**Product**
A folding eight-rotor drone that sprays crops from a 10 L tank.

**Who needs it**
Spraying contractors and farms with wet, steep or small fields where a tractor can't go. One operator drives to the field, unfolds the drone, and refills it many times a day.

**Goals**
- Carry 10 L (10 kg) of spray at a take-off mass under 25 kg, the limit of its licence class.
- Empty a full tank within 8 minutes, on one battery charge.
- Wet a swath of at least 5 m from 2 m above the crop.
- Keep that height over uneven ground, in dust and spray mist.
- Stay up with a full tank when any one rotor fails, and land under control.

**Size**
- Folded: within 900 x 900 mm and 650 mm high, for a pickup bed.
- Open: no more than 2.3 m across the blade tips, for take-off from a farm track.
- One person opens and locks it without tools in 3 minutes.

**Must fit**
- Our battery pack: 44.4 V, 12 Ah, 151 x 195 x 70 mm, 4 kg, 200 A peak, with its anti-spark plug.
- Standard 110-degree flat-fan spray tips, size 01.

**Environment and service**
- Rain, pesticides, wettable powders, daily rinsing; IP43.
- A farm mechanic changes an arm or a blade, or clears a blocked pump, with hand tools.

**Making it**
- 10,000 a year.
- We are a components maker: plastics moulding, light-metal casting and machining. We have no fibre lay-up, and our moulds have no unscrewing cores.
- A mid-priced working machine. Cost matters, but not more than a safe landing.

**Design reasoning**

**What eight rotors must lift**

I allow 9.7 kg for the aircraft, 4 kg for the battery and 10 kg for the spray: 23.7 kg, or 29 N a rotor in hover. The failure case sets the motors. If one rotor stops, the other seven must balance lift, tilt and yaw. With neighbours turning opposite ways, a solution is 42 N on the two nearest rotors of the dead one's direction, 32 N on the far one, and about 40 and 18 N on the near and far pairs of the other direction. A rotor good for 50 N covers that.

The rotors stand on a circle of 750 mm radius. Neighbours are at least 572 mm apart, so 533 mm propellers clear each other by 39 mm, and the span is 2 x (750 + 266.5) = 2,033 mm. Ideal hover power is 212 W a rotor. At an assumed 55% overall efficiency that makes 385 W, about 70 A in all, and 12 Ah last 10 minutes. Propellers of 450 mm would need 18% more power and cut that to under 9 minutes.

Stator and magnet ring are bought, as a 6010 outrunner of 130 rpm/V. Hover takes about 0.8 N m of its rated 1.0, full thrust about 1.4, and the controller's limit of 22 A gives 0.073 x 22 = 1.6 N m.

**Folding a two-metre aircraft into a pickup**

Eight straight arms hinged at the body would be about 610 mm long. Folded down they would reach the ground even with the aircraft at its height limit. I use four fixed booms instead, each ending in a Y that carries two arms. The pins stand 380 mm out along the boom and 30 mm to either side, and the motors 405 mm beyond them. The arms fold 85 and 99.5 degrees into a square round the body, one inside the other.

Carbon tube would be the usual choice, but we have no lay-up, so booms and arms are aluminium. Two rotors bend a boom with 2 x 50 N x (693 - 116) mm = 58 N m where it leaves the body. An oval of 44 x 30 x 1.5 mm sees 39 MPa. A 30 mm round tube of that wall would see 63 MPa, and friction and a peg would have to hold it when one of its two rotors stops and the other twists it. The arm tube, 25.4 x 1 mm, sees 41 MPa at the end of its cradle.

**A lock without play**

Thrust puts 50 N x 405 mm = 20 N m across each fold. A hinge pin and a latch would leave the bushes' play in the joint: 0.05 mm over 30 mm lets the motor rock by more than half a millimetre. So the open tube swings sideways into a cradle in the Y, and a saddle on the tube closes the cradle. The two share a coarse thread of 6 mm pitch. A sleeve screws over both, and its cone squeezes them onto the tube in about two turns. Drawn back, the sleeve screws onto a collar, so it can't slide into the cradle's way. The collar's hook carries the neighbouring motor when folded.

Each Y is two mouldings in PA6-GF30, bonded round 42 mm of the boom and drawn together by two M4 bolts on steel sleeves. A third screw ties the crotch. I estimate 33 MPa at its worst corner, still to be tested. The threads inside the sleeve are turned after moulding, because our moulds can't unscrew a core.

**The centre**

The booms lie in saddles of a ribbed frame, under caps joined by a ring. Bending crosses the body as a push in the ring and a pull in the frame's floor, 41 mm apart: 58 N m / 0.041 m = 1.4 kN. Sixteen M4 screws in brass inserts hold the caps, and spigots round the inner eight take the shear. Shells of PC-ABS close the body. Air comes in through foam filters at the nose and over floor louvres.

**Blades and motor heads**

Blades are moulded in PA6-GF30 round a bronze bush and swing on 6 mm steel dowels. At free speed I estimate a pull of 975 N a blade. A pin held at one end would bend, so hub and top plate both hold it: 975 / (2 x 28.3) = 17 MPa in shear. The blade's eye sees 975 / (7.8 x 6.5) = 19 MPa on average, and by estimate 26 at its worst.

Each speed controller sits under its motor. In the body, eight of them would send 24 phase leads out through the booms and heat a closed box; here two power leads and a throttle pair go to each arm. A fan ring on the rotor draws air through tube, controller and windings. Carrier, bell, hub and plate are die-cast A380, machined where bearings, pins and magnets sit.

**Tank, battery and legs**

The tank is blown in HDPE and holds 10.4 L below the roof of the filler's duct. The battery lies in a bay in its top, 156 x 204 mm. On top of the body the pack would sit about 180 mm higher and in the rain. The tank hangs on the four struts of the landing gear, not on the body, so a landing sends its weight straight to the skids. Spray and battery put 140 / 4 = 35 N on each mount's pin.

**Spray and height**

Size 01 tips pass 0.39 L/min each at 3 bar. Four give 1.56 L/min and empty the tank in 6.4 minutes. They hang under the side arms on tracks 1.31 m apart. From 2 m up, a 110-degree fan covers 5.7 m, so together they cover 7.0 m.

Powders in suspension would wear a gear pump, so I use two diaphragm pumps, one for each pair of nozzles. Each turn must deliver 780 / 3,000 = 0.26 mL, and a 2 mm stroke over the diaphragm's mean width of 21 mm sweeps 0.69 at most. I count on 0.62, less up to 0.1 at 3 bar, so 0.52. At 3 bar the diaphragm pushes with about 104 N on a 1 mm throw, 0.10 N m against the motor's 0.12. The valves plug in on O-rings under a keeper with two screws.

Mist and dust blind optical and ultrasonic sensors. A scanning 24 GHz radar on one leg measures the height.

**Wiring, assembly, service**

The power board has a fuse for each arm, so a short costs one rotor and not the aircraft. Leads run inside boom and tube, with slack in the boom for the fold. The controller's plug must be drawn through the arm tube before the motor base's cross bolt goes in, since it can't pass the bolt. Hoses run outside in clips.

Frame and shell come first, then legs, tank, pumps and power board, then booms, flight controller, arms, cover and propellers. To change an arm, the mechanic lifts the cover, unplugs the harness and draws the hinge pin; a spraying arm's hose comes off too. Two M3 screws free a pair of blades.

**Check against the brief**

- Take-off under 25 kg: 23.7 kg with the tank as drawn, but 9.7 of it is an allowance, so this isn't shown until a whole aircraft is weighed. The tank's thicker wall and the stronger blade eyes may together add 1.3 kg at most.
- 10 L: met with the tank as drawn, 10.4 L. A thicker wall grows inward, and 0.4 x 0.95 = 0.38 kg of it uses up the spare 0.4 L; beyond that the tank must grow too.
- Tank empty in 8 minutes: met by the tips' rating, 6.4. On one charge: the aircraft lands itself at 10%, so 12 x 0.9 / (70 + 6) h = 8.5 minutes at full weight by estimate, to be tested.
- Swath of 5 m: 7.0 m by geometry; the rotors' wash will change it, to be tested.
- Height over uneven ground: to be tested.
- One rotor lost: the thrust suffices, 42 of 50 N. The hardest-worked motors then run at about 1.2 N m, above their rating, so the pilot must land at once. How long they bear it has to be worked out against the longest descent; if too short, they must be stronger. Control is to be tested.
- Folded size: met, 800 x 800 x 563 mm of 900 x 900 x 650, with the blade holders on.
- Open span: met, 2.03 m of 2.3.
- Opening in 3 minutes: no tools needed; the time is to be tested.
- Spray tips: met, they sit in quarter-turn caps.
- Battery: fits its bay, 151 x 195 mm in 156 x 204, with over 100 mm of height for its 70. Eight controllers at 25 A would reach its 200 A peak exactly, with nothing over for the pumps and electronics. I limit them to 22 A: 8 x 22 = 176 A leaves 24 A for the other 6 A or so and for scatter between the controllers, and 1.6 N m still covers full thrust.
- IP43, daily rinsing, resistance to pesticides, and motor cooling: to be tested.
- A tank that surely keeps pesticide off the battery, and blades that hold with a loose bush: both missed so far, for the reasons below.
- Service with hand tools: met for arms, blades and pumps, whose valves draw out.
- Cost: not costed; parts and labour must be priced before release.
- 10,000 a year: not shown. The times to turn 80,000 sleeves and bond 40,000 Ys have to be worked out.

Weak spots: the battery bay stretches the tank's wall, which I estimate could thin to 0.3 mm in spots with a plain parison, so first shots must be cut and measured. Pesticide could leak there, so before release the parison must be thickened at the bay until a full tank with its battery survives drop tests; that adds some weight. Where and by how much has to be worked out from the cut shots. If a blade's bush comes loose, the stress in its eye roughly doubles, which could throw the blade. Before release the eye must be made to hold at free speed with a loose bush, proven by spin tests. It clears the boss of the hub's screw by only 0.3 mm, so a wider eye needs its pin farther out, and hub, plate and the folded blades' places have to be worked out anew. The model doesn't have these two changes yet: it still lacks the tank's thicker wall and the stronger blade eye. The bonded Ys, turned threads and drawn-in harnesses all cost labour, which the costing must include.

design.py (build123d, millimetres) builds the pieces and their assembly, and ends with product, the parts list, where each made piece names the folder of its shop programs. Its other words: bodies: what moves as one, the first standing still; joins: how the copies of a body hold; joints: a tree, each at 0 in the pose drawn; stops: copies that meet at the end of a range; loops: pins that close a linkage; cables: drawn only; order: each copy with the way it comes from, and how far; show: about six seconds of the product at work; bends: pressed aside as the other moves; limbs: a latch, tab or flap that bends as part of its piece; carries: the load of its use; yearly: how many are made in a year; spec: the ratings, loads, sizes and flows of such a product; drives: what moves each axis; tools: tool points with their payload; balances: it walks, flies, swims or balances; tolerances: datums, sizes and fits that matter, by piece. Part 1 of 5:

FILE: design.py
"""Folding eight-rotor crop sprayer with a 10 L tank, arms folded. The nose points to -y, the radar to +x."""

from functools import cache
from math import asin, atan2, cos, degrees, radians, sin, tan

from build123d import *


DRAFT, SHUT_OFF = 1, 3.5  # of a wall; of a face on which the mould's halves meet
X, Y, Z = Vector(1, 0, 0), Vector(0, 1, 0), Vector(0, 0, 1)
CUT, KEEP = Mode.SUBTRACT, Mode.INTERSECT
M3_CLEAR, M4_CLEAR, PILOT_22, PILOT_29, PILOT_35 = 3.4, 4.5, 1.7, 2.3, 2.8
WASHER_T, M4_INSERT_D, M4_INSERT_L, LEAD_IN = 0.8, 5, 8, 0.5

# Axes
ARM_Z = 500  # plane of the booms and arms
FORK_U, HINGE_V = 380, 30  # hinge pins, along and beside a boom
SPLAY, TUBE_OFF, ARM_L = 42, 17.5, 405  # open arm against its boom; tube beside its pin; pin to motor
FOLD = {"outer": 85, "inner": 99.5}
PIVOT_R, PROP_R = 22, 266.5
BLADE_SWING = 116  # either way from straight, to the hub's screw bosses
STOWED = [(-70, 115, -76), (-43, 115.5, -77.5), (-67, 115.5, -74.5), (67, 115.5, -79.5), (-73, 111.5, -78), (71, 111, -81.5), (-70.5, 111, -79), (68, 113, -77.5)]
BLADE_ROCK, BLADE_LIFT = 0.6, 0.07

# Booms, forks and arms
BOOM_W, BOOM_H, BOOM_WALL, BOOM_IN, BOOM_OUT = 44, 30, 1.5, 68, 373  # wall and ends
TUBE_D, TUBE_WALL, TUBE_IN, TUBE_OUT = 25.4, 1, -0.8, 363
BUSH_FLANGE, LIMITER_D, BOND_GAP = 1.2, 6, 0.1
FORK_TOP, FORK_PLATE, FORK_MOUTH, FORK_LIP = 17, 2.5, -49, -4.5
FORK_BOLTS, HINGES = (-41.5, -21), [(0, HINGE_V), (0, -HINGE_V)]
FORK_POSTS, POST_TOP = ((-29.5, 12), (-29.5, -12), (-4, 0)), 20.5
FORK_PLAN, FORK_SKIRT = [(-47, -18, 3), (3, -39, 7), (25, 0, 16), (3, 39, 7), (-47, 18, 3)], 25
FORK_GUSSETS = [(-11, 32), (-17, 29.5), (-23, 27.2)]  # x, reach under the ear
AERIAL_X, HOSE_CLIP_X, AERIAL_SEAT, AERIAL_FORKS = 11, -1, 22, (1, 3)
FORK_CAP_X, FORK_CAP_D, CROTCH_X, CROTCH_H, CROTCH_END = 10, 13, 24.8, 15, 5.5
FORK_SCREW_X, FORK_SLEEVE_L, FORK_WEB_Y, FORK_WEB_T, SEAM_KEY, SEAM_KEY_H = 20, 21, 4.9, 2.4, (21, 31), 4  # what ties the halves outboard
PIN_HEAD_D, PIN_HEAD_H, PIN_KEY = 8, 2.2, 2.5
PIN_D, BUSH_BORE, BUSH_D, EAR_BUSH_L, KNUCKLE_BUSH_L, KNUCKLE_BUSH_END, KNUCKLE_R, KNUCKLE_H = 4.95, 5, 7, 4, 10, 12.3, 6, 12.65
BUSH_SEAT = BUSH_D - 0.08
CRADLE_R, STUB_R, STUB_TAPER, STUB_END, STUB_TIP_R = 12.85, 16, 31.5, 38, 14.6
ROOT_PEG, PEG_D = 8, 3
ROOT_RIVET, RIVET_SEAT, RIVET_GRIP, RIVET_HEAD_D, RIVET_HEAD_H = 28, 3.3, 2.8, 5.25, 1.8
LOCK_PITCH, LOCK_START, LOCK_TURNS, LOCK_CREST_R, LOCK_CREST_W, FLANK = 6, 11, 1.5, 17.7, 2, 25
SLEEVE_AT, SLEEVE_SHUT, SLEEVE_L, SLEEVE_R = 44, 8, 42, 19.8
PARKED = {"outer": 180, "inner": 0}  # degrees that a sleeve stands on from SLEEVE_AT when it is screwed back against its collar
SLEEVE_TURNED = [1680 if n == 3 else turn for n, turn in enumerate(4 * [*PARKED.values()])]
SLEEVE_BORE_R, SLEEVE_GROOVE_R, SLEEVE_GROOVE_W, SLEEVE_RELIEF = 16.3, 18, 2.4, (11, 16.7)
SLEEVE_THREAD_AT = LOCK_START - SLEEVE_SHUT - LOCK_PITCH + 0.25  # flank on flank when shut
COLLAR_GAP, COLLAR_W, CLAMP_WALL, SLIT, LUG, TAPPED_LUG, HOOK_T = 0.1, 11, 2.6, 1.5, 5.5, 6, 4.4
COLLAR_AT = {which: SLEEVE_AT - turn / 360 * LOCK_PITCH + SLEEVE_L + COLLAR_GAP for which, turn in PARKED.items()}
PARK_L, PARK_R, PARK_CREST_R, PARK_RIDGE_AT, PARK_RIDGE_W, PARK_PLAY = 4.8, 13.9, 14.7, 2.5, 18, 0.2  # the collar's nose and its ridge, which keep a drawn-back sleeve out of the cradle's way
PARK_THREAD_AT = SLEEVE_L + COLLAR_GAP - PARK_RIDGE_AT - PARK_PLAY - 2.5 * LOCK_PITCH  # flank on flank when parked
SLEEVE_LAND = SLEEVE_L - PARK_L - PARK_PLAY
RING_PLAY, HOOK_ROOT, HOOK_TIP, HOOK_NECK, HOOK_FLEX, NUB_X, NUB_H = 0.15, 15.4, 40, -11.6, 1.5, 38, 0.8
DETENT_GROOVES = ((18.6, 23.2), (26.9, 31.9))  # under a motor base, for the nub of an outer and of an inner arm

# Motor head, from the tube's axis on the motor's axis
BASE_R, BASE_LOW, BASE_TOP, BASE_WALL, BASE_FLOOR = 36, -18, 15, 2, 2.4
SOCKET_R, SOCKET_END, SOCKET_BOLT, SOCKET_SEAT, ROD_X, ROD_PAD = 15, -88, -76, 15.1, -40, -22
SOCKET_SLIT, SOCKET_SLIT_END = 1.2, -62  # the cross bolt draws the socket shut on the tube
LENS_ANGLE, LENS_H, LENS_Z, LENS_LUG = 28, 11, 0, 31.6
PILLAR_R, ESC_Z, ESC_D, PCB = 29, -4, 66.4, 1.6
WELL_FLOOR, WELL_D, MOTOR_LIMITER_D, MOTOR_LIMITER_FLANGE, ESC_HOLE = 3, 7.2, 4.8, 6.5, 5.1
PILLARS = [(PILLAR_R * cos(radians(a)), PILLAR_R * sin(radians(a))) for a in (45, 135, 225, 315)]
CARRIER_R, CARRIER_FLAT, CARRIER_Z, CARRIER_TOP, STATOR_Z, STATOR_H, STATOR_D, STATOR_BORE = 33.9, 33.6, 12.5, 36, 25, 10, 60, 20
CHIMNEY_R, AIR_WAY_R, AIR_WAYS, PAD_T, PHASE_EXIT, PHASE_HOLE = 17.3, (11.4, 15.8), 8, 0.8, (0, 24.2), 9
PHASE_LEAD_D, ARM_LEAD_D, SIGNAL_LEAD_D = 2.6, 3.6, 2.4
PHASE_LEADS = [(2 * cos(radians(a)), 2 * sin(radians(a)), PHASE_LEAD_D) for a in (210, 90, 330)]  # x, y and diameter in the grommet
RIM_LOW, O_RING_Z, O_RING_BORE, O_RING_T, O_RING_GROOVE = 11, 13, 66, 1.5, 2
SHAFT_D, BEARING_D, BEARING_W, SHAFT_LOW, SHAFT_HEAD_D = 8, 16, 5, 10, 10  # 688 bearings
BEARING_SEAT = BEARING_D - 0.01  # M7; each bearing is also captive between its shoulder and the bell or clip
CLIP_D, CLIP_T, CLIP_GROOVE = 6, 0.7, 0.9  # DIN 6799 6, which bears on the inner ring only
BELL_D, BELL_RIM, BELL_TOP, BELL_SPIGOT, RING_Z, RING_BORE = 66.7, 38, 42, 63.8, 23.5, 63.9
FAN_LOW, FAN_VANES = 16, 30
HUB_T, HUB_SCREW_R, SHIM_T, ROOT_T, ROOT_R, PLATE_T, PLATE_SEAT = 3.5, 11, 0.5, 6.5, 7.9, 4.5, 2.5
ROOT_FLAT, ROOT_TAIL, ROOT_TIP_R = 10, 24, 4  # the root's pad runs out into the blade as a tongue
BLADE_BUSH_D, ROOT_POCKET = 8, ((8, 0), (16, 0), 4)  # the pocket cores the pad out from below
POST_D, POST_L, POST_SOCKET, POST_SOCKET_D = 6, 14, 3.1, 6.06  # a steel dowel in double shear, 17 MPa at top speed
WAVE_BORE, WAVE_D, WAVE_T, WAVE_FREE, WAVE_GAP = 6.3, 15, 0.3, 1.1, 0.7  # a single-wave spring, which puts light friction on the blade and takes no set when pressed flat
BLADE_Z = BELL_TOP + HUB_T + SHIM_T + ROOT_T / 2
PLATE_Z = BLADE_Z + ROOT_T / 2 + WAVE_GAP
BLADE_EDGE = 0.9  # blunt edges
# from the pivot, leading edge, trailing edge, pitch angle, thickness, rise
BLADE_ROWS = [(8, 7, -7, 0, 4, 0), (15, 8, -10.5, 3.5, 4, 0.1), (22, 10.5, -16.5, 7.5, 4, 0.5), (30, 14.5, -24, 11.5, 3.9, 1.4), (37, 16, -29, 14.5, 3.8, 2.2), (45, 15.8, -31, 16.5, 3.6, 2.9), (56, 15, -29, 17.5, 3.4, 3),
              (80, 13, -24.5, 16.5, 3, 3), (115, 11.3, -19.3, 14, 2.6, 3), (160, 10, -14.3, 11.5, 2.1, 3.2), (PROP_R - PIVOT_R, 7.8, -7.5, 8, 1.2, 4.2)]
BLADE_SPANS = (slice(0, 7), slice(6, 11))  # the shoulder and the taper
HOLDER_X, HOLDER_T, HOLDER_TOP, HOLDER_LOW = (8, 48, 28, 20), 28, 63, -20
SLIT_ROOF, SLIT_FLOORS = 55.5, (49.5, 48.5)  # 6 and 7 high, for crossed pairs that stand 10 and 12

# Centre body, from the plane of the booms
WALL, SHELL_DRAFT, SHELL_LOW, NOSE_Y, CORNER_U = 2, 2, -27, -126, 141
BODY_PLAN = [(62, NOSE_Y, 8), (70, -129.4, 6), (118, -81.4, 28), (118, 81.4, 28), (67, 132.4, 5.5), (55, 118, 8)]  # x, y, corner radius
# y, floor of the channel, ridge, outer edge
ROOF_ROWS = [(-140, -1, 8, 7), (-110, 12, 21, 18), (-80, 23, 29, 23), (-40, 27, 34, 26), (0, 28, 36, 27), (50, 26, 35.5, 27), (100, 21, 31.5, 25), (140, 15, 24, 20)]
CHANNEL_X, RIDGE_X = 50, 66
POCKET_X, POCKET_Y, POCKET_REAR, POCKET_LOW, TAIL_LOW, TAIL_Y = 47, 88, 116.9, -59, -39, 82
COVER_SCREWS = [(66, 105, 27), (-66, 105, 27), (96, -3, 27), (-111, -3, 24), (62, -109, 16.5), (-62, -109, 16.5)]  # x, y, seat
COVER_BOSS_H, INSERT_L = 7, 6
SEAL_T, SEAL_FLANGE = 1.5, 5
GASKET_GAP, GASKET_T, DRAINS, DRAIN_Z = 0.8, 1.1, (33, 38), POCKET_LOW + WALL + 0.7
LOUVRE_Y, LOUVRE_PITCH, LOUVRE_W, LOUVRE_L = -111.5, 5.2, 2.8, 18
INTAKE_X, INTAKE_SCREW, CAMERA_Z, LAMP_X, LAMP_Z = 61, (54.5, -15), -18, 31, -19
FRAME_Z, FRAME_T, RIB_FILLET, FLOOR_FILLET = SHELL_LOW + WALL, 2.5, 1.2, 1
SADDLE_RIBS, CAP_IN, CAP_OUT, CAP_SCREWS, CAP_PEG, CAP_EAR = (71.3, 94, 109), 70, 116, [(u, v) for u in (80, 109) for v in (28.5, -28.5)], 94, 8
CAP_BOSS_D, CAP_SPIGOT, CAP_FLANGE, CAP_EAR_D, CAP_SOCKET_D, CAP_SLOT = 10, 3.5, 4, 14.6, 10.4, 0.6
RING_IN, RING_OUT, RING_CORNER, RING_LOW, RING_TOP = 57.5, 65, 63.5, 15.2, 19.6  # the power board passes through it
STACK = [(x, y) for x in (28, -28) for y in (28, -28)]
POWER_Z, POWER_HALF, POWER_CORNER, SPACER_L, DAMPER_L, PILOT_HALF = -17, 56, 24, 16, 8, 33
PILOT_Z = POWER_Z + PCB + SPACER_L + DAMPER_L
MODULES = {"Radio": ((0, -80, -16), 0), "Receiver": ((0, 76, 2), 0), "Pump driver": ((-78, 0, -16), 90)}  # place and turn
MODULE_EAR = 22
OUTPUT_U, OUTPUT_V, THROTTLE_U, THROTTLE_V, INLET_X, INLET_Y = 57, 8.4, 48.4, 3.9, 42, (-8, 7)  # arm sockets and battery terminals of the power board
PACK_DATA_AT, GAUGE_OUT, GAUGE_IN = (-25, 0), (-40, -5), (-28.5, -6)  # sockets of the battery's gauge
PILOT_OUT, PUMP_OUT, PUMP_SIGNAL_AT, COMPASS_OUT = (0, -38), (-50.5, 5), (-50.5, -7), (-50.5, 16.5)
ESC_INLET, ESC_OUTLET, ESC_THROTTLE, BRIDGE_Y, BRIDGE_PITCH, FET_H = (-18.5, 0), (0, -2), (-25, 11.2), -11.5, 12, 1  # pads, sockets and transistors of a speed controller
XT60_PITCH, XT60_HOLE, XT60_MOUTH, XT60_H, XT30_PITCH, XT30_HOLE = 7.2, 4.5, 9, 22, 5, 1.8  # XT60 and XT30 sockets
LEAD_PITCH, LEAD_HOLE, BULLET_PITCH, BULLET_HOLE, BULLET_D, BULLET_L = 5, 2.2, 5.5, 1.9, 4.6, 14.5  # 14 AWG leads and 3.5 mm bullet plugs
TERMINAL_W, TERMINAL_H, TERMINAL_PIN, INLET_HOLE, LUG_T, LUG_L, LUG_BARREL = 11, 11, 7, 7.1, 1.1, 16, 6.8  # for ring lugs DIN 46234 5-10
PLUG_X, PLUG_Y, PLUG_D, LEADS_AT, GROMMET_D = 30, 103, 12, (76, -18), 18
BATTERY_LEADS = [(-1, -3.6, 6), (-1, 3.6, 6), (5.2, 0, 3)]  # x, y and diameter in the grommet: plus, minus, data

# Landing gear, along the struts from the skid's axis
LEG_D, LEG_WALL, LEAN, SKID_X, SKID_Z, SKID_L, STRUT_Y = 19.05, 1, 16, 238, 14, 460, 55  # inch stock
STRUT_LOW, STRUT_TOP, LEG_BOLT_AT = 12, 466, 448
LEG_TOP = (ARM_Z + SHELL_LOW - SKID_Z) / cos(radians(LEAN))
LEG_TOP_X = SKID_X - LEG_TOP * sin(radians(LEAN))
FOOTING, FLANGE_T, LEG_SOCKET_L, FOOTING_TOP = [(69, 0), (105, 20), (105, -20)], 5, 42, -16  # a leg's three screws, from its strut's y
SPIGOT_D, SPIGOT_ROOM = 9, 2  # round these screws, through the shell
BRACE_W, BRACE_HIGH, BRACE_LOW, RADAR_BRACES, PLUG_AT = 16, 270, 72, (222, 132), 419
TEE_L, TEE_H, FOOT_D, FOOT_L, FOOT_IN = 42, 42, 22, 51.5, 49
SKID_SLEEVE_AT, SKID_SLEEVE_L, SKID_SLEEVE_D = 108, 72, 2 * SKID_Z
COMPASS_AT, COMPASS_L, COMPASS_HOLE, COMPASS_HOLE_D = 30, 30, (-110.5, STRUT_Y), 7.5  # in the rear strut on the filler's side
RADAR_Z, RADAR_R, RADAR_X, RADAR_L, RADAR_BOSS_Y, RADAR_PLATE, RADAR_CABLE_HOLE = 184, 53.5, 218, 140, 16, 3, 6
RADOME_RIM = 0.8
RADOME_BORE_R, RADOME_RING_BORE, RADOME_RING_T, RADOME_GLAND, RADOME_SCREW_X, RADOME_PILOT = RADAR_R - 2, 99.5, 2, (9, 11.8), 5.2, 10.2
RADOME_SCREWS = [Rot(120 * k + 60, 0, 0) * Pos(RADOME_SCREW_X, 0, RADAR_R + RADOME_RIM) for k in range(3)]
RADAR_CABLE_Y, SCAN_DRIVER_AT = 21.5, (9.5, 0, 31)

# Tank and pumps
TANK_R, TANK_WALL, TANK_Z, TANK_X, TANK_REAR, TANK_PARTING = 20, 3, 318, 130, 150, 341
# z, half width, front, rear of the faceted core that TANK_R rounds; sides and back are plumb and flat where the bosses are welded
TANK_ROWS = [(240, 14, 6, 34), (249, 105, -120, 122), *[(z, TANK_X - TANK_R, front, TANK_REAR - TANK_R) for z, front in ((290, -143), (TANK_Z, -156.5), (346, -157))], (360, 96, -140, 121)]
BAY_X, BAY_FRONT, BAY_REAR, BAY_Z, NOTCH_X, DENT_X, DENT_Y, DENT_Z = 78, -124, 80, 358, 29.5, 24, 128, 354
DECK_Z = TANK_ROWS[-1][0] + TANK_R
FILLER_X, NECK_R, NECK_TOP, MOUTH_D, DUCT_R, SUMP_Y, SUMP_Z, OUTLET_D, BLOW_HOLE_D = -203, 35, 376, 50, 27, 20, 220, 20, 10
FUNNEL_H, THREAD_R, THREAD_H, THREAD_PITCH, LID_R, LID_H = 4, 38, 18, 6, 45, 24
THREAD_DEPTH, THREAD_CREST_W, THREAD_START, THREAD_TURNS = 2, 1.8, 2.5, 2  # 80 x 6
LID_BORE_R, LID_GROOVE_R, LID_GROOVE_W, LID_RELIEF = THREAD_R + 0.4, THREAD_R + THREAD_DEPTH + 0.5, 2, (13.2, 17.2)  # the flanks overlap by 1.6
LID_THREAD_AT = THREAD_START - THREAD_PITCH + 0.3  # flank on flank when shut
TETHER = Rot(0, 0, 216)
VENT_D, VENT_H = 9, 4
WELD_BOSS_H, WELD_FOOT_D, MOUNT_FOOT_D, MOUNT_Y, MOUNT_PLATE, MOUNT_PIN_D, MOUNT_PIN_L = 9, 18, 26, 22, 3.5, 3, 24
MOUNT_AT = (TANK_Z - SKID_Z) / cos(radians(LEAN))
CLIP_Y, CLIP_SCREW_X, STOP_X, STOP_Y, STRUT_CLIP_AT, STRUT_CLIP_EYE = -150, 13, 66, 104, 402, 19
PUMP_X, PUMP_Z, BRACKET_T, BRACKET_SCREWS, SENSOR_SCREWS = 38, 324, 3, [(69, 331), (-69, 331), (0, 300)], (268, 228)
TRAY_HALF, PUMP_HALF, PUMP_H, PUMP_FRONT, PUMP_REAR, PUMP_AXIS, HEAD_T, PUMP_MOTOR_H = 37.5, 29, 36, -24, 25, -18, 3, 21
PUMP_Y = TANK_REAR + WELD_BOSS_H + BRACKET_T - PUMP_FRONT
PUMP_BOLTS = [(x, z) for x in (19, -19) for z in (-8, -28)]
MOTOR_EARS = [(x, y) for x in (18, -18) for y in (18, -18)]
THROW, PUMP_SHAFT_D, CRANK_D, CRANK_BEARING_D, STEM_D, DIAPHRAGM_D, DIAPHRAGM_T, CHAMBER_D = 1, 5, 10, 19, 8, 32, 1.5, 26
PISTON_D, FOLD_DEPTH, TAIL_BEARING_D, TAIL_BEARING_W, TAIL_FLANGE, TAIL_SEAT = 16, 1.6, 10, 4, 0.8, -35.6
DIAPHRAGM_Y, DIAPHRAGM_PLATE, PORT_X, PORT_Y, PORT_Z, PORT_D = PUMP_REAR - 1.15, 1.5, 6.5, 34.5, -38, 6
STEM_END, STEM_CORE_D, STEM_CORE_L, STUD_HEAD_D, STUD_L, WEEP_Y, WEEP_D = DIAPHRAGM_Y - DIAPHRAGM_PLATE, 3, 10.5, 13, 6, 12, 2
CHAMBER_L, RISER_D, RISER_X, RISER_TOP, VALVE_SEAT = 5.8, 4, 5, -6.3, 7
VALVE_R, VALVE_BORE, VALVE_FLANGE, VALVE_NECK, VALVE_RING_BORE, VALVE_RING_T, VALVE_RING_Z = 5, 3.2, 2, 7, 4.5, 1, 4
KEEPER_T, KEEPER_X, KEEPER_BOSS_D, KEEPER_PILOT = 2.4, 14.2, 5, 6
KEEPER_SCREWS = [(x, PORT_Y, PORT_Z) for x in (KEEPER_X, -KEEPER_X)]
ROD_L, ROD_SOCKET_L, ROD_FLOOR, ROD_HOSE_AT, ROD_HOSE_HOLE, HOSE_D = 178, 32, 4.4, 66, 11, 8
ROD_LEAN, ROD_SHIFT, ROD_STOP = 7, 1.8, 6  # a rod leans toward its arm's hinge pin
ROD_SEAT = Rot(-ROD_LEAN, 0, 0) * Pos(0, ROD_SHIFT)  # the motor base's pad, seen from the rod's socket
ROD_SCREWS, ROD_PILOT, ROD_KEY, NOZZLE_SCREW_Z, TIP_FLATS = (4.6, -4.6), 9.2, (-8.9, -5.3, -3.5, 3.5), 6, 8  # the pilots end 1.6 short of the duct
HOSE_WAY = Vector(1, 0, -1).normalized()  # into a nozzle rod


def polar(r, angle):
    return r * cos(radians(angle)), r * sin(radians(angle))


def outline(points, r=0):
    """A polygon in XY with corners of radius r; a third number gives a corner its own radius."""
    clockwise = sum(a[0] * b[1] - a[1] * b[0] for a, b in zip(points, [*points[1:], points[0]])) < 0
    face = Face(Wire.make_polygon([Vector(*p[:2]) for p in (points[::-1] if clockwise else points)]))
    for p in points:
        if radius := (p[2] if len(p) > 2 else r):
            face = face.fillet_2d(radius, [face.vertices().sort_by_distance(p[:2])[0]])
    return face


def both_sides(half):
    """An outline's points on +x, and their mirror images."""
    return half + [(-p[0], *p[1:]) for p in half[::-1] if p[0]]


def panel(x0, x1, y0, y1, r=0):
    return outline([(x0, y0), (x1, y0), (x1, y1), (x0, y1)], r)


def oval(w, h):
    with BuildSketch() as s:
        SlotOverall(w, h)
    return s.face()


def inset(face, by):
    return Face(face.outer_wire().offset_2d(-by)) if by else face


def prism(face, z0, z1, draft=DRAFT, on=Plane.XY):
    """The face at z0, drawn to z1 and narrowing by the draft."""
    solid = Solid.extrude(face, Z * (z1 - z0))
    if draft:
        solid = solid.draft([f for f in solid.faces() if abs(f.normal_at().Z) < 0.5], Plane((0, 0, 0), z_dir=Z * (z1 - z0)), draft)
    return solid.moved(on.location * Pos(0, 0, z0))


def rod(at, d, length, way=Z, draft=0):
    plane = Plane(at, z_dir=way)
    return Solid.make_cone(d / 2, d / 2 - length * tan(radians(draft)), length, plane) if draft else Solid.make_cylinder(d / 2, length, plane)


def turned(profile, on=Plane.XY):
    """Points (r, z, corner radius) revolved about z."""
    return Solid.revolve(outline(profile).moved(Rot(90, 0, 0)), 360, Axis.Z).moved(on.location)


def boss(at, d, length, way=Z, draft=DRAFT):
    """A round boss at a point, or at each of a list of points."""
    add([rod(point, d, length, way, draft) for point in (at if isinstance(at, list) else [at])])


def hole(at, d, length, way=-Z, draft=0):
    add([rod(point, d, length, way, draft) for point in (at if isinstance(at, list) else [at])], mode=CUT)


def rib(a, b, wide):
    """A strip with round ends from one point to another."""
    a, b = Vector(a), Vector(b)
    return oval((b - a).length + wide, wide).moved(Plane((a + b) / 2, x_dir=b - a, z_dir=Z).location)


def level(points, z):
    return [(p[0], p[1], z) for p in points]


def drilled(at, d, depth, way=-Z):
    """A blind hole with the drill's point."""
    add(turned([(0, 0), (d / 2, 0), (d / 2, depth), (0, depth + 0.3 * d)], Plane(at, z_dir=way)), mode=CUT)


def chamfered_bore(d, length, on=Plane.XY, ends=(1, 1)):
    """A bore along z with a lead-in at the ends that are flagged."""
    r, (a, b) = d / 2, [LEAD_IN * end for end in ends]
    return turned(list(dict.fromkeys([(0, 0), (r + a, 0), (r, a), (r, length - b), (r + b, length), (0, length)])), on)


def helix_band(crest_r, crest_w, foot_r, z0, turns, pitch, on=Plane.XY, lean=0):
    """A right-hand trapezoidal ridge or groove, in half turns; its middle passes +x at z0."""
    foot_w = crest_w + 2 * abs(crest_r - foot_r) * tan(radians(FLANK))
    section = Wire.make_polygon([(crest_r + lean, 0, -crest_w / 2), (crest_r - lean, 0, crest_w / 2), (foot_r, 0, foot_w / 2), (foot_r, 0, -foot_w / 2)])
    half = Solid.sweep(Face(section), Wire([Edge.make_helix(pitch, pitch / 2, crest_r)]), is_frenet=True)
    return [half.moved(on.location * Pos(0, 0, z0 + k * pitch / 2) * Rot(0, 0, 180 * k)) for k in range(round(2 * turns))]


ALONG_X = Plane.YZ  # sketch (y, z), drawn along +x
FACING_Y = Plane.XZ  # sketch (x, z), drawn along -y
TUBE_AXIS = Plane((0, TUBE_OFF, 0), x_dir=Y, z_dir=X)  # in an arm, whose origin is its hinge
STUB = {"outer": Pos(0, -HINGE_V) * Rot(0, 0, -SPLAY), "inner": Rot(180, 0, 0) * Pos(0, -HINGE_V) * Rot(0, 0, -SPLAY)}  # an open arm, in its fork
DIAGONALS = [Rot(0, 0, 90 * k - 45) for k in range(4)]


# ---------------------------------------------------------------- booms, forks and arms
def make_boom():
    with BuildPart() as p:
        with BuildSketch(ALONG_X.offset(BOOM_IN)):
            SlotOverall(BOOM_W, BOOM_H)
            SlotOverall(BOOM_W - 2 * BOOM_WALL, BOOM_H - 2 * BOOM_WALL, mode=CUT)
        extrude(amount=BOOM_OUT - BOOM_IN)
        for x in FORK_BOLTS:
            hole((FORK_U + x, 0, BOOM_H), LIMITER_D + 0.1, 2 * BOOM_H)
        hole((CAP_PEG, 0, BOOM_H), 5, BOOM_H)
    return p.part


@cache
def lock_barrel(start):
    """The threaded, tapered round that cradle and saddle make up between them."""
    with BuildPart() as p:
        add(turned([(0, start), (STUB_R, start), (STUB_R, STUB_TAPER), (STUB_TIP_R, STUB_END), (0, STUB_END)], TUBE_AXIS))
        add(helix_band(LOCK_CREST_R, LOCK_CREST_W, STUB_R - 0.3, LOCK_START, LOCK_TURNS, LOCK_PITCH, TUBE_AXIS))
    return p.part


@cache
def fork_half():
    """Half of a Y joint: a shell for the boom, two cradles, ears for the hinge pins, and twin webs that carry the arms' shear to the boom."""
    under, lip, stop = FORK_TOP - FORK_PLATE, 9.6, BOOM_OUT - FORK_U + 0.5
    with BuildPart() as cradle:
        add(lock_barrel(-3))
        add(prism(outline([(-4, -5), (45, -5), (45, 15), (STUB_TAPER - 2, lip), (-4, lip)]), -20, 20, 0), mode=CUT)
    channel = prism(oval(40 + 2 * CRADLE_R, 2 * CRADLE_R).moved(Pos(TUBE_OFF - 20, 0)), -3.5, 45, 0, ALONG_X)
    ribs = [((-45, 16.4), (-6, 32.8)), ((-44, 12), (-35, 14)), ((-26, 15), (-5, 28)), ((-17, 3), (-4, 25.5)), ((3.6, 25.6), (11, 17.5)), ((6, 29.2), (10, 23))]
    cheek = [(STUB["inner"] * Pos(CROTCH_END, y)).position for y in (TUBE_OFF + 6.5, TUBE_OFF + STUB_R - 0.2)]
    crotch = prism(outline([(14, -6), *[(at.X, -at.Y) for at in cheek], (CROTCH_X, 0, 30), *[(at.X, at.Y) for at in cheek[::-1]], (14, 6)]), 0, CROTCH_H, 5)
    slope = prism(outline([(-40, 0), (CROTCH_END, 0), (CROTCH_END - 6, CROTCH_H, 2), (-40, CROTCH_H)]), -60, 0, 0, FACING_Y).moved(STUB["outer"])
    with BuildPart() as p:
        add(prism(outline(FORK_PLAN), 0, FORK_TOP))
        add(fork_reliefs(), mode=CUT)
        add([fork_gusset(x, reach, side) for x, reach in FORK_GUSSETS for side in (1, -1)])
        add(prism(oval(BOOM_W + 4, 2 * FORK_TOP - 0.6), FORK_MOUTH + 1, -24, 0, ALONG_X))
        add(prism(oval(BOOM_W + 7, BOOM_H + 8), FORK_MOUTH, FORK_MOUTH + 2.6, 0, ALONG_X) & prism(panel(FORK_MOUTH, FORK_MOUTH + 2.6, -30, 30), 0, 20))
        add([crotch & slope & slope.mirror(Plane.XZ), *[cradle.part.moved(place) for place in STUB.values()]])
        add([prism(rib((a[0], side * a[1]), (b[0], side * b[1]), 1.6), FORK_TOP - 0.5, FORK_TOP + 1.1, 3) for side in (1, -1) for a, b in ribs])
        add(prism(panel(-60, 60, -70, 70), -30, 0, 0), mode=CUT)
        add([channel.moved(place) for place in STUB.values()], mode=CUT)
        add(prism(outline([(FORK_LIP, -22.8), (9.7, -22.8), (22.5, 0, 13.8), (9.7, 22.8), (FORK_LIP, 22.8)]), -1, under), mode=CUT)
        add(prism(oval(BOOM_W + 2 * BOND_GAP, BOOM_H + 2 * BOND_GAP), FORK_MOUTH - 1, stop, 0, ALONG_X), mode=CUT)
        add(prism(oval(BOOM_W - 2 * BOOM_WALL - 1, BOOM_H - 2 * BOOM_WALL - 1), stop - 1, FORK_LIP + 1, 0, ALONG_X), mode=CUT)  # the lip stops the boom, and keeps the leads off its sawn end
        for x0, x1, y0, y1 in ((-43, -34, 17.2, 21), (-31.5, -21.5, 21.4, 21.8), (-19, -10, 21.8, 21.8)):  # pockets between the boom's saddles
            add(prism(outline([(x0, -y0), (x1, -y1), (x1, y1), (x0, y0)]), -1, under), mode=CUT)
        add([prism(panel(stop + 0.4, FORK_SCREW_X + 0.5, y - FORK_WEB_T / 2, y + FORK_WEB_T / 2), under + 0.5, 0, 0.6) for y in (FORK_WEB_Y, -FORK_WEB_Y)])
        add(rod((FORK_SCREW_X, 0, under + 0.5), 10.8, under + 0.5, -Z, 0.6) & prism(panel(0, FORK_SCREW_X + 1, -10, 10), 0, FORK_TOP, 0))
        boss(level(HINGES, under + 0.5), 13, under + 0.5 - KNUCKLE_H, -Z)
        hole(level(HINGES, FORK_TOP + 2), BUSH_SEAT, 8)
        hole(level(HINGES, FORK_TOP + 2), PIN_HEAD_D + 0.6, 2)
    return p.part


def seam_keys(notch=False):
    """A tooth on each upper cradle, or its notch in the lower one: the two can't slide on each other, and bend as one."""
    x0, x1, inner = *SEAM_KEY, TUBE_OFF + CRADLE_R
    if notch:
        key = prism(panel(x0 - 0.05, x1 + 0.05, inner - 2, inner + 4), 0, SEAM_KEY_H + 0.1, SHUT_OFF)
    else:
        key = prism(panel(x0, x1, inner + 0.1, inner + 2.6), 0, -SEAM_KEY_H, SHUT_OFF)
    key = key.moved(STUB["outer"])
    return [key, key.mirror(Plane.XZ)]


def fork_gusset(x, reach, side):
    top, root = FORK_TOP - FORK_PLATE + 0.5, FORK_SKIRT - 0.5
    profile = outline([(side * y, *rest) for y, *rest in ((root, 0), (FORK_SKIRT + 1.2, 0), (FORK_SKIRT + 1.6, 8, 5), (reach, top), (root, top))])
    return prism(profile, x - 2, x + 2, 0, ALONG_X) & prism(panel(x - 1, x + 1, -40, 40), top, 0, 0.6)


def fork_reliefs():
    """The room under the ears, in which the arms swing."""
    edge = [(STUB["outer"] * Pos(x, 9.5)).position for x in (-1, 45)]
    plan = [(-40, -FORK_SKIRT), (FORK_LIP, -FORK_SKIRT), (FORK_LIP, edge[0].Y), *[(at.X, at.Y) for at in edge], (-40, -70)]
    skirt = prism(panel(-41, -24, -FORK_SKIRT - 0.95, FORK_SKIRT + 0.95), FORK_TOP - FORK_PLATE, -1, SHUT_OFF)
    return [prism(outline([(x, side * y) for x, y in plan]), -1, FORK_TOP - FORK_PLATE, 0.6) - skirt for side in (1, -1)]


def make_fork_top():
    with BuildPart() as p:
        add(fork_half())
        add(seam_keys())
        boss((FORK_CAP_X, 0, FORK_TOP - 0.5), FORK_CAP_D, 1.7, Z, 10)
        add(ring(FORK_CAP_D + 1.4, FORK_CAP_D + 8, FORK_TOP - 0.5, FORK_TOP + 0.5).moved(Pos(FORK_CAP_X, 0)))
        hole((FORK_SCREW_X, 0, 0), LIMITER_D + 0.1, FORK_SLEEVE_L - FORK_TOP, Z, 0.6)  # the sleeve stands in both halves, as a dowel
        hole((FORK_SCREW_X, 0, FORK_SLEEVE_L - FORK_TOP), M4_INSERT_D, M4_INSERT_L + 0.8, Z)
        boss([(x, 0, FORK_TOP - 1) for x in FORK_BOLTS], 11.6, 2)
        boss(level(FORK_POSTS, FORK_TOP - 1.5), 6, POST_TOP - FORK_TOP + 1.5)  # seats for a positioning mast
        hole([(x, 0, FORK_TOP + 2) for x in FORK_BOLTS], 9.4, 2)
        hole([(x, 0, FORK_TOP) for x in FORK_BOLTS], LIMITER_D + 0.1, 10)
        hole(level(FORK_POSTS, POST_TOP), PILOT_22, 10)
    return p.part


def make_fork_bottom():
    with BuildPart() as p:
        add(fork_half())
        add(seam_keys(notch=True), mode=CUT)
        add(rod((FORK_SCREW_X, 0, 0), 11.2, FORK_TOP, Z, DRAFT) & prism(panel(FORK_SCREW_X, 40, -10, 10), 0, FORK_TOP, 0))
        boss([(x, 0, FORK_TOP - 1) for x in (AERIAL_X, HOSE_CLIP_X)], 10, AERIAL_SEAT - FORK_TOP + 1)
        hole((FORK_SCREW_X, 0, AERIAL_SEAT), 9.4, AERIAL_SEAT - FORK_TOP, -Z, DRAFT)
        hole((FORK_SCREW_X, 0, FORK_TOP), LIMITER_D + 0.4, FORK_TOP, -Z, 0.55)
        hole([(x, 0, AERIAL_SEAT) for x in (AERIAL_X, HOSE_CLIP_X)], 6, AERIAL_SEAT - FORK_TOP + FORK_PLATE)
        hole([(x, 0, FORK_TOP + 2) for x in FORK_BOLTS], 9.4, 2)
        hole([(x, 0, FORK_TOP) for x in FORK_BOLTS], LIMITER_D + 0.1, 10)
    return p.part


def make_arm_tube():
    with BuildPart() as p:
        with BuildSketch(ALONG_X.offset(TUBE_IN)):
            Circle(TUBE_D / 2)
            Circle(TUBE_D / 2 - TUBE_WALL, mode=CUT)
        extrude(amount=TUBE_OUT - TUBE_IN)
        for x in (ROOT_PEG, ROOT_RIVET):
            hole((x, 0, 0), PEG_D + 0.1, TUBE_D, -Y)
        hole((ARM_L + SOCKET_BOLT, 0, TUBE_D), 3.1, 2 * TUBE_D)
    return p.part


def make_arm_root():
    """The saddle that carries the hinge knuckle and closes the cradle."""
    with BuildPart() as p:
        add(lock_barrel(-8))
        with BuildSketch(Plane.XY.offset(-15)):
            Circle(KNUCKLE_R)
            add(outline([(-KNUCKLE_R, 0), (KNUCKLE_R, 0), (KNUCKLE_R + 0.3, 13), (-KNUCKLE_R - 0.3, 13)]))
        extrude(amount=30)
        add(prism(panel(-KNUCKLE_R - 0.2, STUB_END - 0.1, -KNUCKLE_H, KNUCKLE_H), -13, 7, DRAFT, FACING_Y), mode=KEEP)
        hole((-8, TUBE_OFF, 0), TUBE_D + 0.1, 50, X)
        boss((ROOT_PEG, 4, 0), PEG_D, 2.6, Y, 0)
        hole((ROOT_RIVET, 0, 0), PEG_D + 0.1, 6, Y)
        hole((ROOT_RIVET, 0, 0), RIVET_HEAD_D + 0.55, RIVET_SEAT, Y)  # the head lies under the sleeve
        hole((0, 0, 15), BUSH_SEAT, 30)
    return p.part


def make_hinge_pin():
    """It hangs on its head, whose socket holds it while the screw below is tightened."""
    r, head, top = PIN_D / 2, PIN_HEAD_D / 2, FORK_TOP + PIN_HEAD_H
    with BuildPart() as p:
        add(turned([(0, -FORK_TOP), (r - 0.4, -FORK_TOP), (r, 0.4 - FORK_TOP), (r, FORK_TOP), (head, FORK_TOP), (head, top, 0.5), (0, top)]))
        add(hexagon(PIN_KEY, FORK_TOP + 0.2, top), mode=CUT)
        hole((0, 0, -FORK_TOP), 3, 8, Z)
        drilled((0, 0, -FORK_TOP), 2.5, 10, Z)
    return p.part


def sleeve_moulding():
    with BuildPart() as p:
        add(turned([(SLEEVE_BORE_R - 0.2, 0), (21.3, 0), (21.3, 3), (SLEEVE_R, 3), (SLEEVE_R - 0.4, 25, 4), (16.4, 35, 3), (16.2, SLEEVE_L), (PARK_R + PARK_PLAY + 0.05, SLEEVE_L),
                    (PARK_R + PARK_PLAY, SLEEVE_LAND), (13, SLEEVE_LAND), (13.05, 35), (14, 33), (SLEEVE_BORE_R - 0.45, 24.2)]))
        flutes = [point for k in range(-3, 4) for point in ((21, 1.2 * k - 0.4), (20.6, 1.2 * k), (21, 1.2 * k + 0.4))]
        grip = prism(outline([(18.4, -5.5), (21, -4.5), *flutes, (21, 4.5), (18.4, 5.5)]), 3, 23)
        with PolarLocations(0, 6):
            add(grip)
    return p.part


def make_lock_sleeve():
    """Its mouth screws onto cradle and saddle; drawn back, its tail screws onto the collar."""
    # The threads are turned, for want of an unscrewing core
    start, end, deep = *SLEEVE_RELIEF, SLEEVE_GROOVE_R - SLEEVE_BORE_R
    with BuildPart() as p:
        add(sleeve_moulding())
        add(turned([(0, 0), (SLEEVE_GROOVE_R, 0), (SLEEVE_BORE_R, deep), (SLEEVE_BORE_R, start), (SLEEVE_GROOVE_R, start + deep), (SLEEVE_GROOVE_R, end), (SLEEVE_BORE_R, end),
                    (SLEEVE_BORE_R, 22), (SLEEVE_BORE_R - 0.5, 24.4), (0, 24.4)]), mode=CUT)
        add(helix_band(SLEEVE_GROOVE_R - 0.02, SLEEVE_GROOVE_W, SLEEVE_BORE_R - 0.3, SLEEVE_THREAD_AT, 3, LOCK_PITCH), mode=CUT)
        add(helix_band(PARK_CREST_R + PARK_PLAY, SLEEVE_GROOVE_W, TUBE_D / 2, PARK_THREAD_AT, 3.5, LOCK_PITCH), mode=CUT)
    return p.part


def split_ring(bore, width, place=Location()):
    """A clamp ring about z with two lugs on -y."""
    r = bore / 2 + CLAMP_WALL
    add(rod((0, 0, 0), 2 * r + 0.3, width, Z, 0.6).moved(place))
    add(prism(panel(-LUG - SLIT / 2, TAPPED_LUG + SLIT / 2, -r - 7.5, -r + 2, 1.5), 0, width).moved(place))


def clamp_screw_at(bore, width):
    return Pos(-LUG - SLIT / 2, -bore / 2 - CLAMP_WALL - 3.3, width / 2) * Rot(0, -90, 0)


def ring_bore(bore, width, place=Location()):
    """Slides on its tube until the screw is drawn."""
    return chamfered_bore(bore + RING_PLAY, width).moved(place)


def clamp_hole(bore, width, place=Location()):
    """Clear in one lug, a pilot in the other."""
    end = -LUG - SLIT - TAPPED_LUG - 0.5
    return turned([(0, 1), (1.55, 1), (1.55, -LUG - 0.5), (PILOT_29 / 2, -LUG - 0.5), (PILOT_29 / 2, end), (0, end)]).moved(place * clamp_screw_at(bore, width))


def split_ring_cuts(bore, width, place=Location(), nose=0):
    for cutter in (ring_bore(bore, width + nose, place), prism(panel(-SLIT / 2, SLIT / 2, -bore - 5, 0), width + nose + 1, -1, 0.6).moved(place), clamp_hole(bore, width, place)):
        add(cutter, mode=CUT)


def make_collar():
    """Stops the sleeve and holds it back; its hook carries the neighbour's folded motor, and the nub at its tip clicks into a groove under it."""
    rest, back = BASE_LOW - 0.2, HOOK_ROOT - HOOK_T
    nub = [(NUB_X - 1.4, rest), (NUB_X - 0.6, rest + NUB_H, 0.3), (NUB_X + 0.2, rest + NUB_H, 0.3), (HOOK_TIP, rest - 0.3, 0.6)]
    with BuildPart() as p:
        split_ring(TUBE_D, COLLAR_W)
        add(prism(outline([(back, 0), (HOOK_ROOT, 0), (HOOK_ROOT, rest, 1.5), *nub, (HOOK_TIP, rest - 2.8, 1), (back, rest - HOOK_T - 0.4, 5)]), 0, COLLAR_W, 0.6))
        boss((0, 0, COLLAR_W), 2 * PARK_R, PARK_L, Z, 0.6)
        ridge = helix_band(PARK_CREST_R, LOCK_CREST_W, PARK_R - 0.3, COLLAR_W + PARK_RIDGE_AT - LOCK_PITCH / 4, 0.5, LOCK_PITCH, Plane.XY.rotated((0, 0, 90)))[0]
        add(ridge & prism(panel(-PARK_RIDGE_W, 0, -PARK_RIDGE_W / 2, PARK_RIDGE_W / 2), 0, COLLAR_W + PARK_L, 0))
        split_ring_cuts(TUBE_D, COLLAR_W, nose=PARK_L)
    return p.part


# ---------------------------------------------------------------- motors and propellers
def lens_outline(less=0):
    return oval(2 * BASE_R * sin(radians(LENS_ANGLE)) - 2 * less, LENS_H - 2 * less).moved(Pos(0, LENS_Z))


def lens_window():
    return prism(lens_outline(), 29, BASE_R + 2, 0, ALONG_X) - rod((0, 0, -20), 2 * (BASE_R - BASE_WALL) - 2, 40)


def tube_seat():
    r, stop = TUBE_D / 2 + 0.05, TUBE_OUT - ARM_L
    return turned([(0, SOCKET_END), (r + 0.6, SOCKET_END), (r + 0.2, SOCKET_END + 0.8), (r, stop - 26), (r, stop), (11.5, stop), (11.3, -28), (0, -28)], ALONG_X)

def socket_slit():
    return prism(oval(2 * (SOCKET_SLIT_END - SOCKET_END), SOCKET_SLIT).moved(Pos(SOCKET_END, 0)), -SOCKET_R - 2, SOCKET_R + 2, 0, FACING_Y)


def base_moulding():
    """Holds the speed controller, and takes in the cooling air from the tube."""
    lean, r, floor = tan(radians(DRAFT)), BASE_R - BASE_WALL, BASE_LOW + BASE_FLOOR
    blend = [Wire([Edge.make_ellipse(wide, SOCKET_R - 0.4, ALONG_X.offset(x))]) for x, wide in ((-50, SOCKET_R - 0.35), (-39, 15.6), (-27, 21))]
    with BuildPart() as p:
        add(turned([(0, BASE_LOW), (BASE_R - 0.2 + BASE_LOW * lean, BASE_LOW, 2.5), (BASE_R - 0.43, -13.5), (BASE_R - 0.22, -13.2), (BASE_R - 0.15, -9), (BASE_R + 0.15, -8.7), (BASE_R + 0.3, 0), (BASE_R + 0.2, 6), (BASE_R - 0.1, 6.3), (BASE_R - 0.25, BASE_TOP), (0, BASE_TOP)]))
        add(turned([(0, SOCKET_END), (SOCKET_R - 0.6, SOCKET_END), (SOCKET_R - 0.2, SOCKET_END + 0.6), (SOCKET_R - 0.2, -25), (0, -25)], ALONG_X))
        add(Solid.make_loft(blend))
        add(prism(outline([(-49, 0, 5), (-30, -14), (-30, 14)]), 5, BASE_TOP, 3))
        add(prism(panel(SOCKET_BOLT - 4.5, SOCKET_BOLT + 4.5, -7, 7, 1), 0, SOCKET_SEAT))
        boss((SOCKET_BOLT, 0, 0), 9, SOCKET_SEAT, -Z)
        boss((ROD_X, 0, 0), 23.5, -ROD_PAD, -Z)
        for x in (-85, -67, -61.5, -56):
            add(prism(panel(x - 1.2, x + 1.2, -7, 7), 0, -19))
        add(turned([(0, floor), (r - 1.4, floor), (r - 0.4, floor + 1), (r + 0.2, BASE_TOP - 0.6), (r + 0.5, BASE_TOP), (0, BASE_TOP)]), mode=CUT)
        boss(level(PILLARS, BASE_LOW + 1), WELL_D + 4, ESC_Z - BASE_LOW - 1)
        hole(level(PILLARS, BASE_LOW), WELL_D, ESC_Z - WELL_FLOOR - BASE_LOW, Z, DRAFT)
        hole(level(PILLARS, ESC_Z), MOTOR_LIMITER_D - 0.05, WELL_FLOOR)
        for inner, outer in DETENT_GROOVES:
            groove = turned([(inner - NUB_H, BASE_LOW), (outer + NUB_H, BASE_LOW), (outer, BASE_LOW + NUB_H), (inner, BASE_LOW + NUB_H)])
            add(groove & prism(panel(-14, 14, -BASE_R, BASE_R), BASE_LOW, 0, 0), mode=CUT)
        hole((0, 0, floor), 1, BASE_FLOOR)  # drain
        add([tube_seat(), socket_slit()], mode=CUT)
        add([prism(inset(panel(*ROD_KEY, 1), -0.3).moved(Pos(ROD_X, 0) * Rot(0, 0, turn)), ROD_PAD, ROD_PAD + deep) for turn, deep in ((0, 8), (180, 4))], mode=CUT)  # for the key of the rod's socket, either way round
        hole([(ROD_X + x, y, ROD_PAD) for x, y in ((3.4, 7.8), (3.4, -7.8), (-3.4, 7.8), (-3.4, -7.8))], 3.4, 9, Z, DRAFT)  # cores the pad out
        hole((ROD_X, 0, ROD_PAD), 3.4, 7.5, Z, DRAFT)
        add(lens_window(), mode=CUT)
    return p.part


def make_motor_base():
    with BuildPart() as p:
        add(base_moulding())
        hole((SOCKET_BOLT, 0, SOCKET_SEAT), 3.1, 2 * SOCKET_SEAT)
        for y in ROD_SCREWS:
            drilled((ROD_X, y, ROD_PAD), PILOT_29, ROD_PILOT, Z)
    return p.part


def make_lens():
    top = LENS_Z + LENS_H / 2 - 0.05
    with BuildPart() as p:
        add(prism(lens_outline(0.05), 29, BASE_R + 2, 0, ALONG_X))
        add(turned([(BASE_R - 1.7, -10), (BASE_R + 0.8, -10), (BASE_R + 0.8, 10), (BASE_R - 1.7, 10)]), mode=KEEP)
        add(prism(panel(-1.5, 1.5, top - 2, top), LENS_LUG, BASE_R - 1, 0, ALONG_X))  # takes the gate, clear of the window
    return p.part


def make_speed_controller():
    with BuildPart() as p:
        with BuildSketch():
            Circle(ESC_D / 2)
            with Locations(PILLARS):
                Circle(ESC_HOLE / 2, mode=CUT)
            with Locations(ESC_INLET), GridLocations(0, LEAD_PITCH, 1, 2):
                Circle(LEAD_HOLE / 2, mode=CUT)
            with Locations(ESC_OUTLET), GridLocations(BULLET_PITCH, 0, 3, 1):
                Circle(BULLET_HOLE / 2, mode=CUT)
        extrude(amount=PCB)
    return p.part


def air_way(k):
    """One of the windows round the bearing tube."""
    half = 180 / AIR_WAYS - 5.5
    return outline([polar(r, 360 * k / AIR_WAYS + side * half) for r, side in zip((*AIR_WAY_R, *AIR_WAY_R[::-1]), (-1, -1, 1, 1))], 1.2)


OPEN_WAYS = range(5)  # the others lie over the rib, and end at the lid


def carrier_casting():
    """Lid and heat sink of the controller, with the bearing tube. The air leaves through a chimney, which water from the fan ring can't climb."""
    low, top = ESC_Z + PCB, STATOR_Z + 0.4
    with BuildPart() as p:
        add(turned([(6.8, CARRIER_Z), (30, CARRIER_Z), (31.5, RIM_LOW), (CARRIER_R, RIM_LOW), (CARRIER_R - 0.1, BASE_TOP), (CHIMNEY_R + 0.3, BASE_TOP, 1.5), (CHIMNEY_R, top), (10.7, top), (10.4, CARRIER_TOP),
                    (7.2, CARRIER_TOP), (6.5, 19)]))
        boss(level(PILLARS, CARRIER_Z + 0.5), 7.2, CARRIER_Z + 0.5 - low, -Z, 1.5)
        add(prism(panel(-1.5 * BRIDGE_PITCH, 1.5 * BRIDGE_PITCH, BRIDGE_Y - 2.5, BRIDGE_Y + 2.5, 1.5), CARRIER_Z + 0.5, low + FET_H + PAD_T, 2))
        add([prism(air_way(k), top, CARRIER_Z if k in OPEN_WAYS else BASE_TOP, 2) for k in range(AIR_WAYS)], mode=CUT)
        hole((*PHASE_EXIT, BASE_TOP), PHASE_HOLE + 0.1, BASE_TOP - CARRIER_Z, -Z, 3)
        add(prism(panel(CARRIER_FLAT, 40, -10, 10), RIM_LOW, BASE_TOP, 0), mode=CUT)  # for the gate
    return p.part


def make_stator_carrier():
    low = ESC_Z + PCB
    with BuildPart() as p:
        add(carrier_casting())
        add(turned([(STATOR_BORE / 2 - 0.02, STATOR_Z), (19, STATOR_Z), (19, 38), (0, 38), (0, CARRIER_TOP), (STATOR_BORE / 2 - 0.4, CARRIER_TOP), (STATOR_BORE / 2 - 0.02, CARRIER_TOP - 0.4)]), mode=CUT)
        r = BEARING_SEAT / 2
        add(turned([(0, CARRIER_Z), (r + 0.3, CARRIER_Z), (r, CARRIER_Z + 0.3), (r, CARRIER_Z + BEARING_W), (7.3, CARRIER_Z + BEARING_W), (7.3, CARRIER_TOP - BEARING_W), (r, CARRIER_TOP - BEARING_W), (r, CARRIER_TOP - 0.3), (r + 0.3, CARRIER_TOP), (0, CARRIER_TOP)]), mode=CUT)
        add(ring(O_RING_BORE, 2 * BASE_R, O_RING_Z - O_RING_GROOVE / 2, O_RING_Z + O_RING_GROOVE / 2), mode=CUT)
        for x, y in PILLARS:
            hole((x, y, low), 3, 9, Z)
            drilled((x, y, low), 2.5, 11, Z)
    return p.part


def make_stator():
    with BuildPart() as p:
        with BuildSketch(Plane.XY.offset(STATOR_Z)):
            Circle(STATOR_D / 2)
            Circle(STATOR_BORE / 2, mode=CUT)
            with PolarLocations(STATOR_D / 2, 24, 7.5):
                Rectangle(3, 1.6, mode=CUT)
            with PolarLocations(25, 24, 7.5):  # between the coils
                Rectangle(6, 1.4, mode=CUT)
            add([air_way(k) for k in range(AIR_WAYS)], mode=CUT)
        extrude(amount=STATOR_H)
        with Locations((0, 0, STATOR_Z + STATOR_H / 2)), PolarLocations(23, 24):  # coils
            Box(10, 4.2, STATOR_H + 5)
    return p.part


def make_magnet_ring():
    with BuildPart() as p:
        add(turned([(RING_BORE / 2, RING_Z), (BELL_D / 2, RING_Z), (BELL_D / 2, BELL_RIM), (RING_BORE / 2, BELL_RIM)]))
        with Locations((0, 0, STATOR_Z + STATOR_H / 2)), PolarLocations(31.3, 28):
            Box(1.8, 5.5, STATOR_H + 1)
    return p.part


BELL_WEB = [(5.7, CARRIER_TOP + 0.6), (14, CARRIER_TOP + 0.6, 1), (17.4, 40, 1.5), (28, 40, 1.5)]
BELL_CROWN = [(BELL_D / 2 - 0.05, 39), (31, 40.2), (30.95, BELL_TOP - 0.6), (30.4, BELL_TOP)]


def bell_casting():
    """With stock on the spigot, on the hub's face and in the bore."""
    with BuildPart() as p:
        add(turned([(3.7, CARRIER_TOP - 0.4), (5.6, CARRIER_TOP - 0.4), *BELL_WEB, (30.6, CARRIER_TOP - 0.4), (BELL_SPIGOT / 2 + 0.3, CARRIER_TOP - 0.4), (BELL_SPIGOT / 2 + 0.45, BELL_RIM - 0.4),
                    (BELL_D / 2, BELL_RIM - 0.4), *BELL_CROWN, (3.3, BELL_TOP)]))
    return p.part


def make_bell():
    with BuildPart() as p:
        add(bell_casting())
        add(turned([(0, 30), (35, 30), (35, BELL_RIM), (BELL_SPIGOT / 2, BELL_RIM), (BELL_SPIGOT / 2, CARRIER_TOP + 0.3), (BELL_SPIGOT / 2 - 0.3, CARRIER_TOP), (SHAFT_D / 2, CARRIER_TOP), (SHAFT_D / 2, 43), (0, 43)]), mode=CUT)
        hole([(x, 0, BELL_TOP) for x in (HUB_SCREW_R, -HUB_SCREW_R)], 3, 7)
    return p.part


SHAFT_TOP, SHAFT_PRESS = BELL_TOP + 2, 0.04
SHAFT_PROFILE = [(SHAFT_D / 2 - 0.4, SHAFT_LOW), (SHAFT_D / 2, SHAFT_LOW + 0.4), (SHAFT_D / 2, CARRIER_TOP), (SHAFT_D / 2 + SHAFT_PRESS / 2, CARRIER_TOP + 0.5), (SHAFT_D / 2 + SHAFT_PRESS / 2, BELL_TOP),
                 (SHAFT_HEAD_D / 2, BELL_TOP), (SHAFT_HEAD_D / 2, SHAFT_TOP - 0.3), (SHAFT_HEAD_D / 2 - 0.3, SHAFT_TOP)]


def make_shaft():
    with BuildPart() as p:
        add(turned([(0, SHAFT_LOW), *SHAFT_PROFILE, (0, SHAFT_TOP)]))
        add(turned([(CLIP_D / 2, CARRIER_Z - CLIP_GROOVE), (5, CARRIER_Z - CLIP_GROOVE), (5, CARRIER_Z), (CLIP_D / 2, CARRIER_Z)]), mode=CUT)
    return p.part


def make_fan_ring():
    """The centrifugal fan under the bell."""
    with BuildPart() as p:
        add(turned([(30.8, RING_Z - 2), (35.1, RING_Z - 2), (34.4, RING_Z + 2), (BELL_D / 2 + 0.05, RING_Z + 2), (BELL_D / 2 + 0.05, RING_Z), (30.8, RING_Z)]))
        vane = prism(panel(31, 36, -0.9, 0.9), RING_Z - 2, FAN_LOW)
        with PolarLocations(0, FAN_VANES):
            add(vane)
    return p.part


def dog_bone(reach, wide, waist):
    return outline(both_sides([(6, -waist), (11, -wide, 4), (reach, -wide, wide - 0.5), (reach, wide, wide - 0.5), (11, wide, 4), (6, waist)]), 4)


def hub_casting():
    with BuildPart() as p:
        add(prism(dog_bone(PIVOT_R + 8, 8, 7), 0, HUB_T, 2))
        hole((0, 0, 0), SHAFT_HEAD_D + 0.4, SHAFT_TOP - BELL_TOP + 0.2, Z, 3)
        boss([(x, 0, HUB_T) for x in (HUB_SCREW_R, -HUB_SCREW_R)], 5.6, PLATE_Z - BELL_TOP - HUB_T)
    return p.part


def make_blade_hub():
    with BuildPart() as p:
        add(hub_casting())
        for side in (1, -1):
            hole((side * HUB_SCREW_R, 0, 0), 3.2, PLATE_Z - BELL_TOP, Z)
            hole((side * PIVOT_R, 0, 0), POST_D - 0.02, HUB_T, Z)
    return p.part


def plate_casting():
    with BuildPart() as p:
        add(prism(dog_bone(PIVOT_R + 9.5, 8, 5.5), 0, PLATE_T - 1, 3))
        add(prism(dog_bone(PIVOT_R + 6.5, 5.2, 3), PLATE_T - 1, PLATE_T, 10))
        for side in (1, -1):
            hole((side * HUB_SCREW_R, 0, PLATE_T), 6.6, PLATE_T - PLATE_SEAT, -Z, 5)
            hole((side * HUB_SCREW_R, 0, PLATE_SEAT), 3.5, PLATE_SEAT, -Z, 3)
    return p.part


def make_blade_plate():
    """Its close-fitting sockets take half of each blade's pull."""
    with BuildPart() as p:
        add(plate_casting())
        hole([(x, 0, 0) for x in (PIVOT_R, -PIVOT_R)], POST_SOCKET_D, POST_SOCKET, Z)
    return p.part


def blade_line(row, side):
    """Points across a blade on its upper (1), middle (0) or lower (-1) face, from the leading edge."""
    s, lead, trail, pitch, thick, rise = row
    camber = min(pitch, 12) / 12 * 0.025 * (lead - trail)
    points = []
    for t, full in ((0, 0), (0.08, 0.6), (0.3, 1), (0.65, 0.65), (1, 0)):
        y = lead + t * (trail - lead)
        points.append(Vector(s, y, rise + y * tan(radians(pitch)) + 4 * camber * t * (1 - t) + side * (BLADE_EDGE + (thick - BLADE_EDGE) * full) / 2))
    return points


def blade_curve(row, side):
    return Edge.make_spline(blade_line(row, side), parameters=[0, 0.12, 0.35, 0.67, 1])
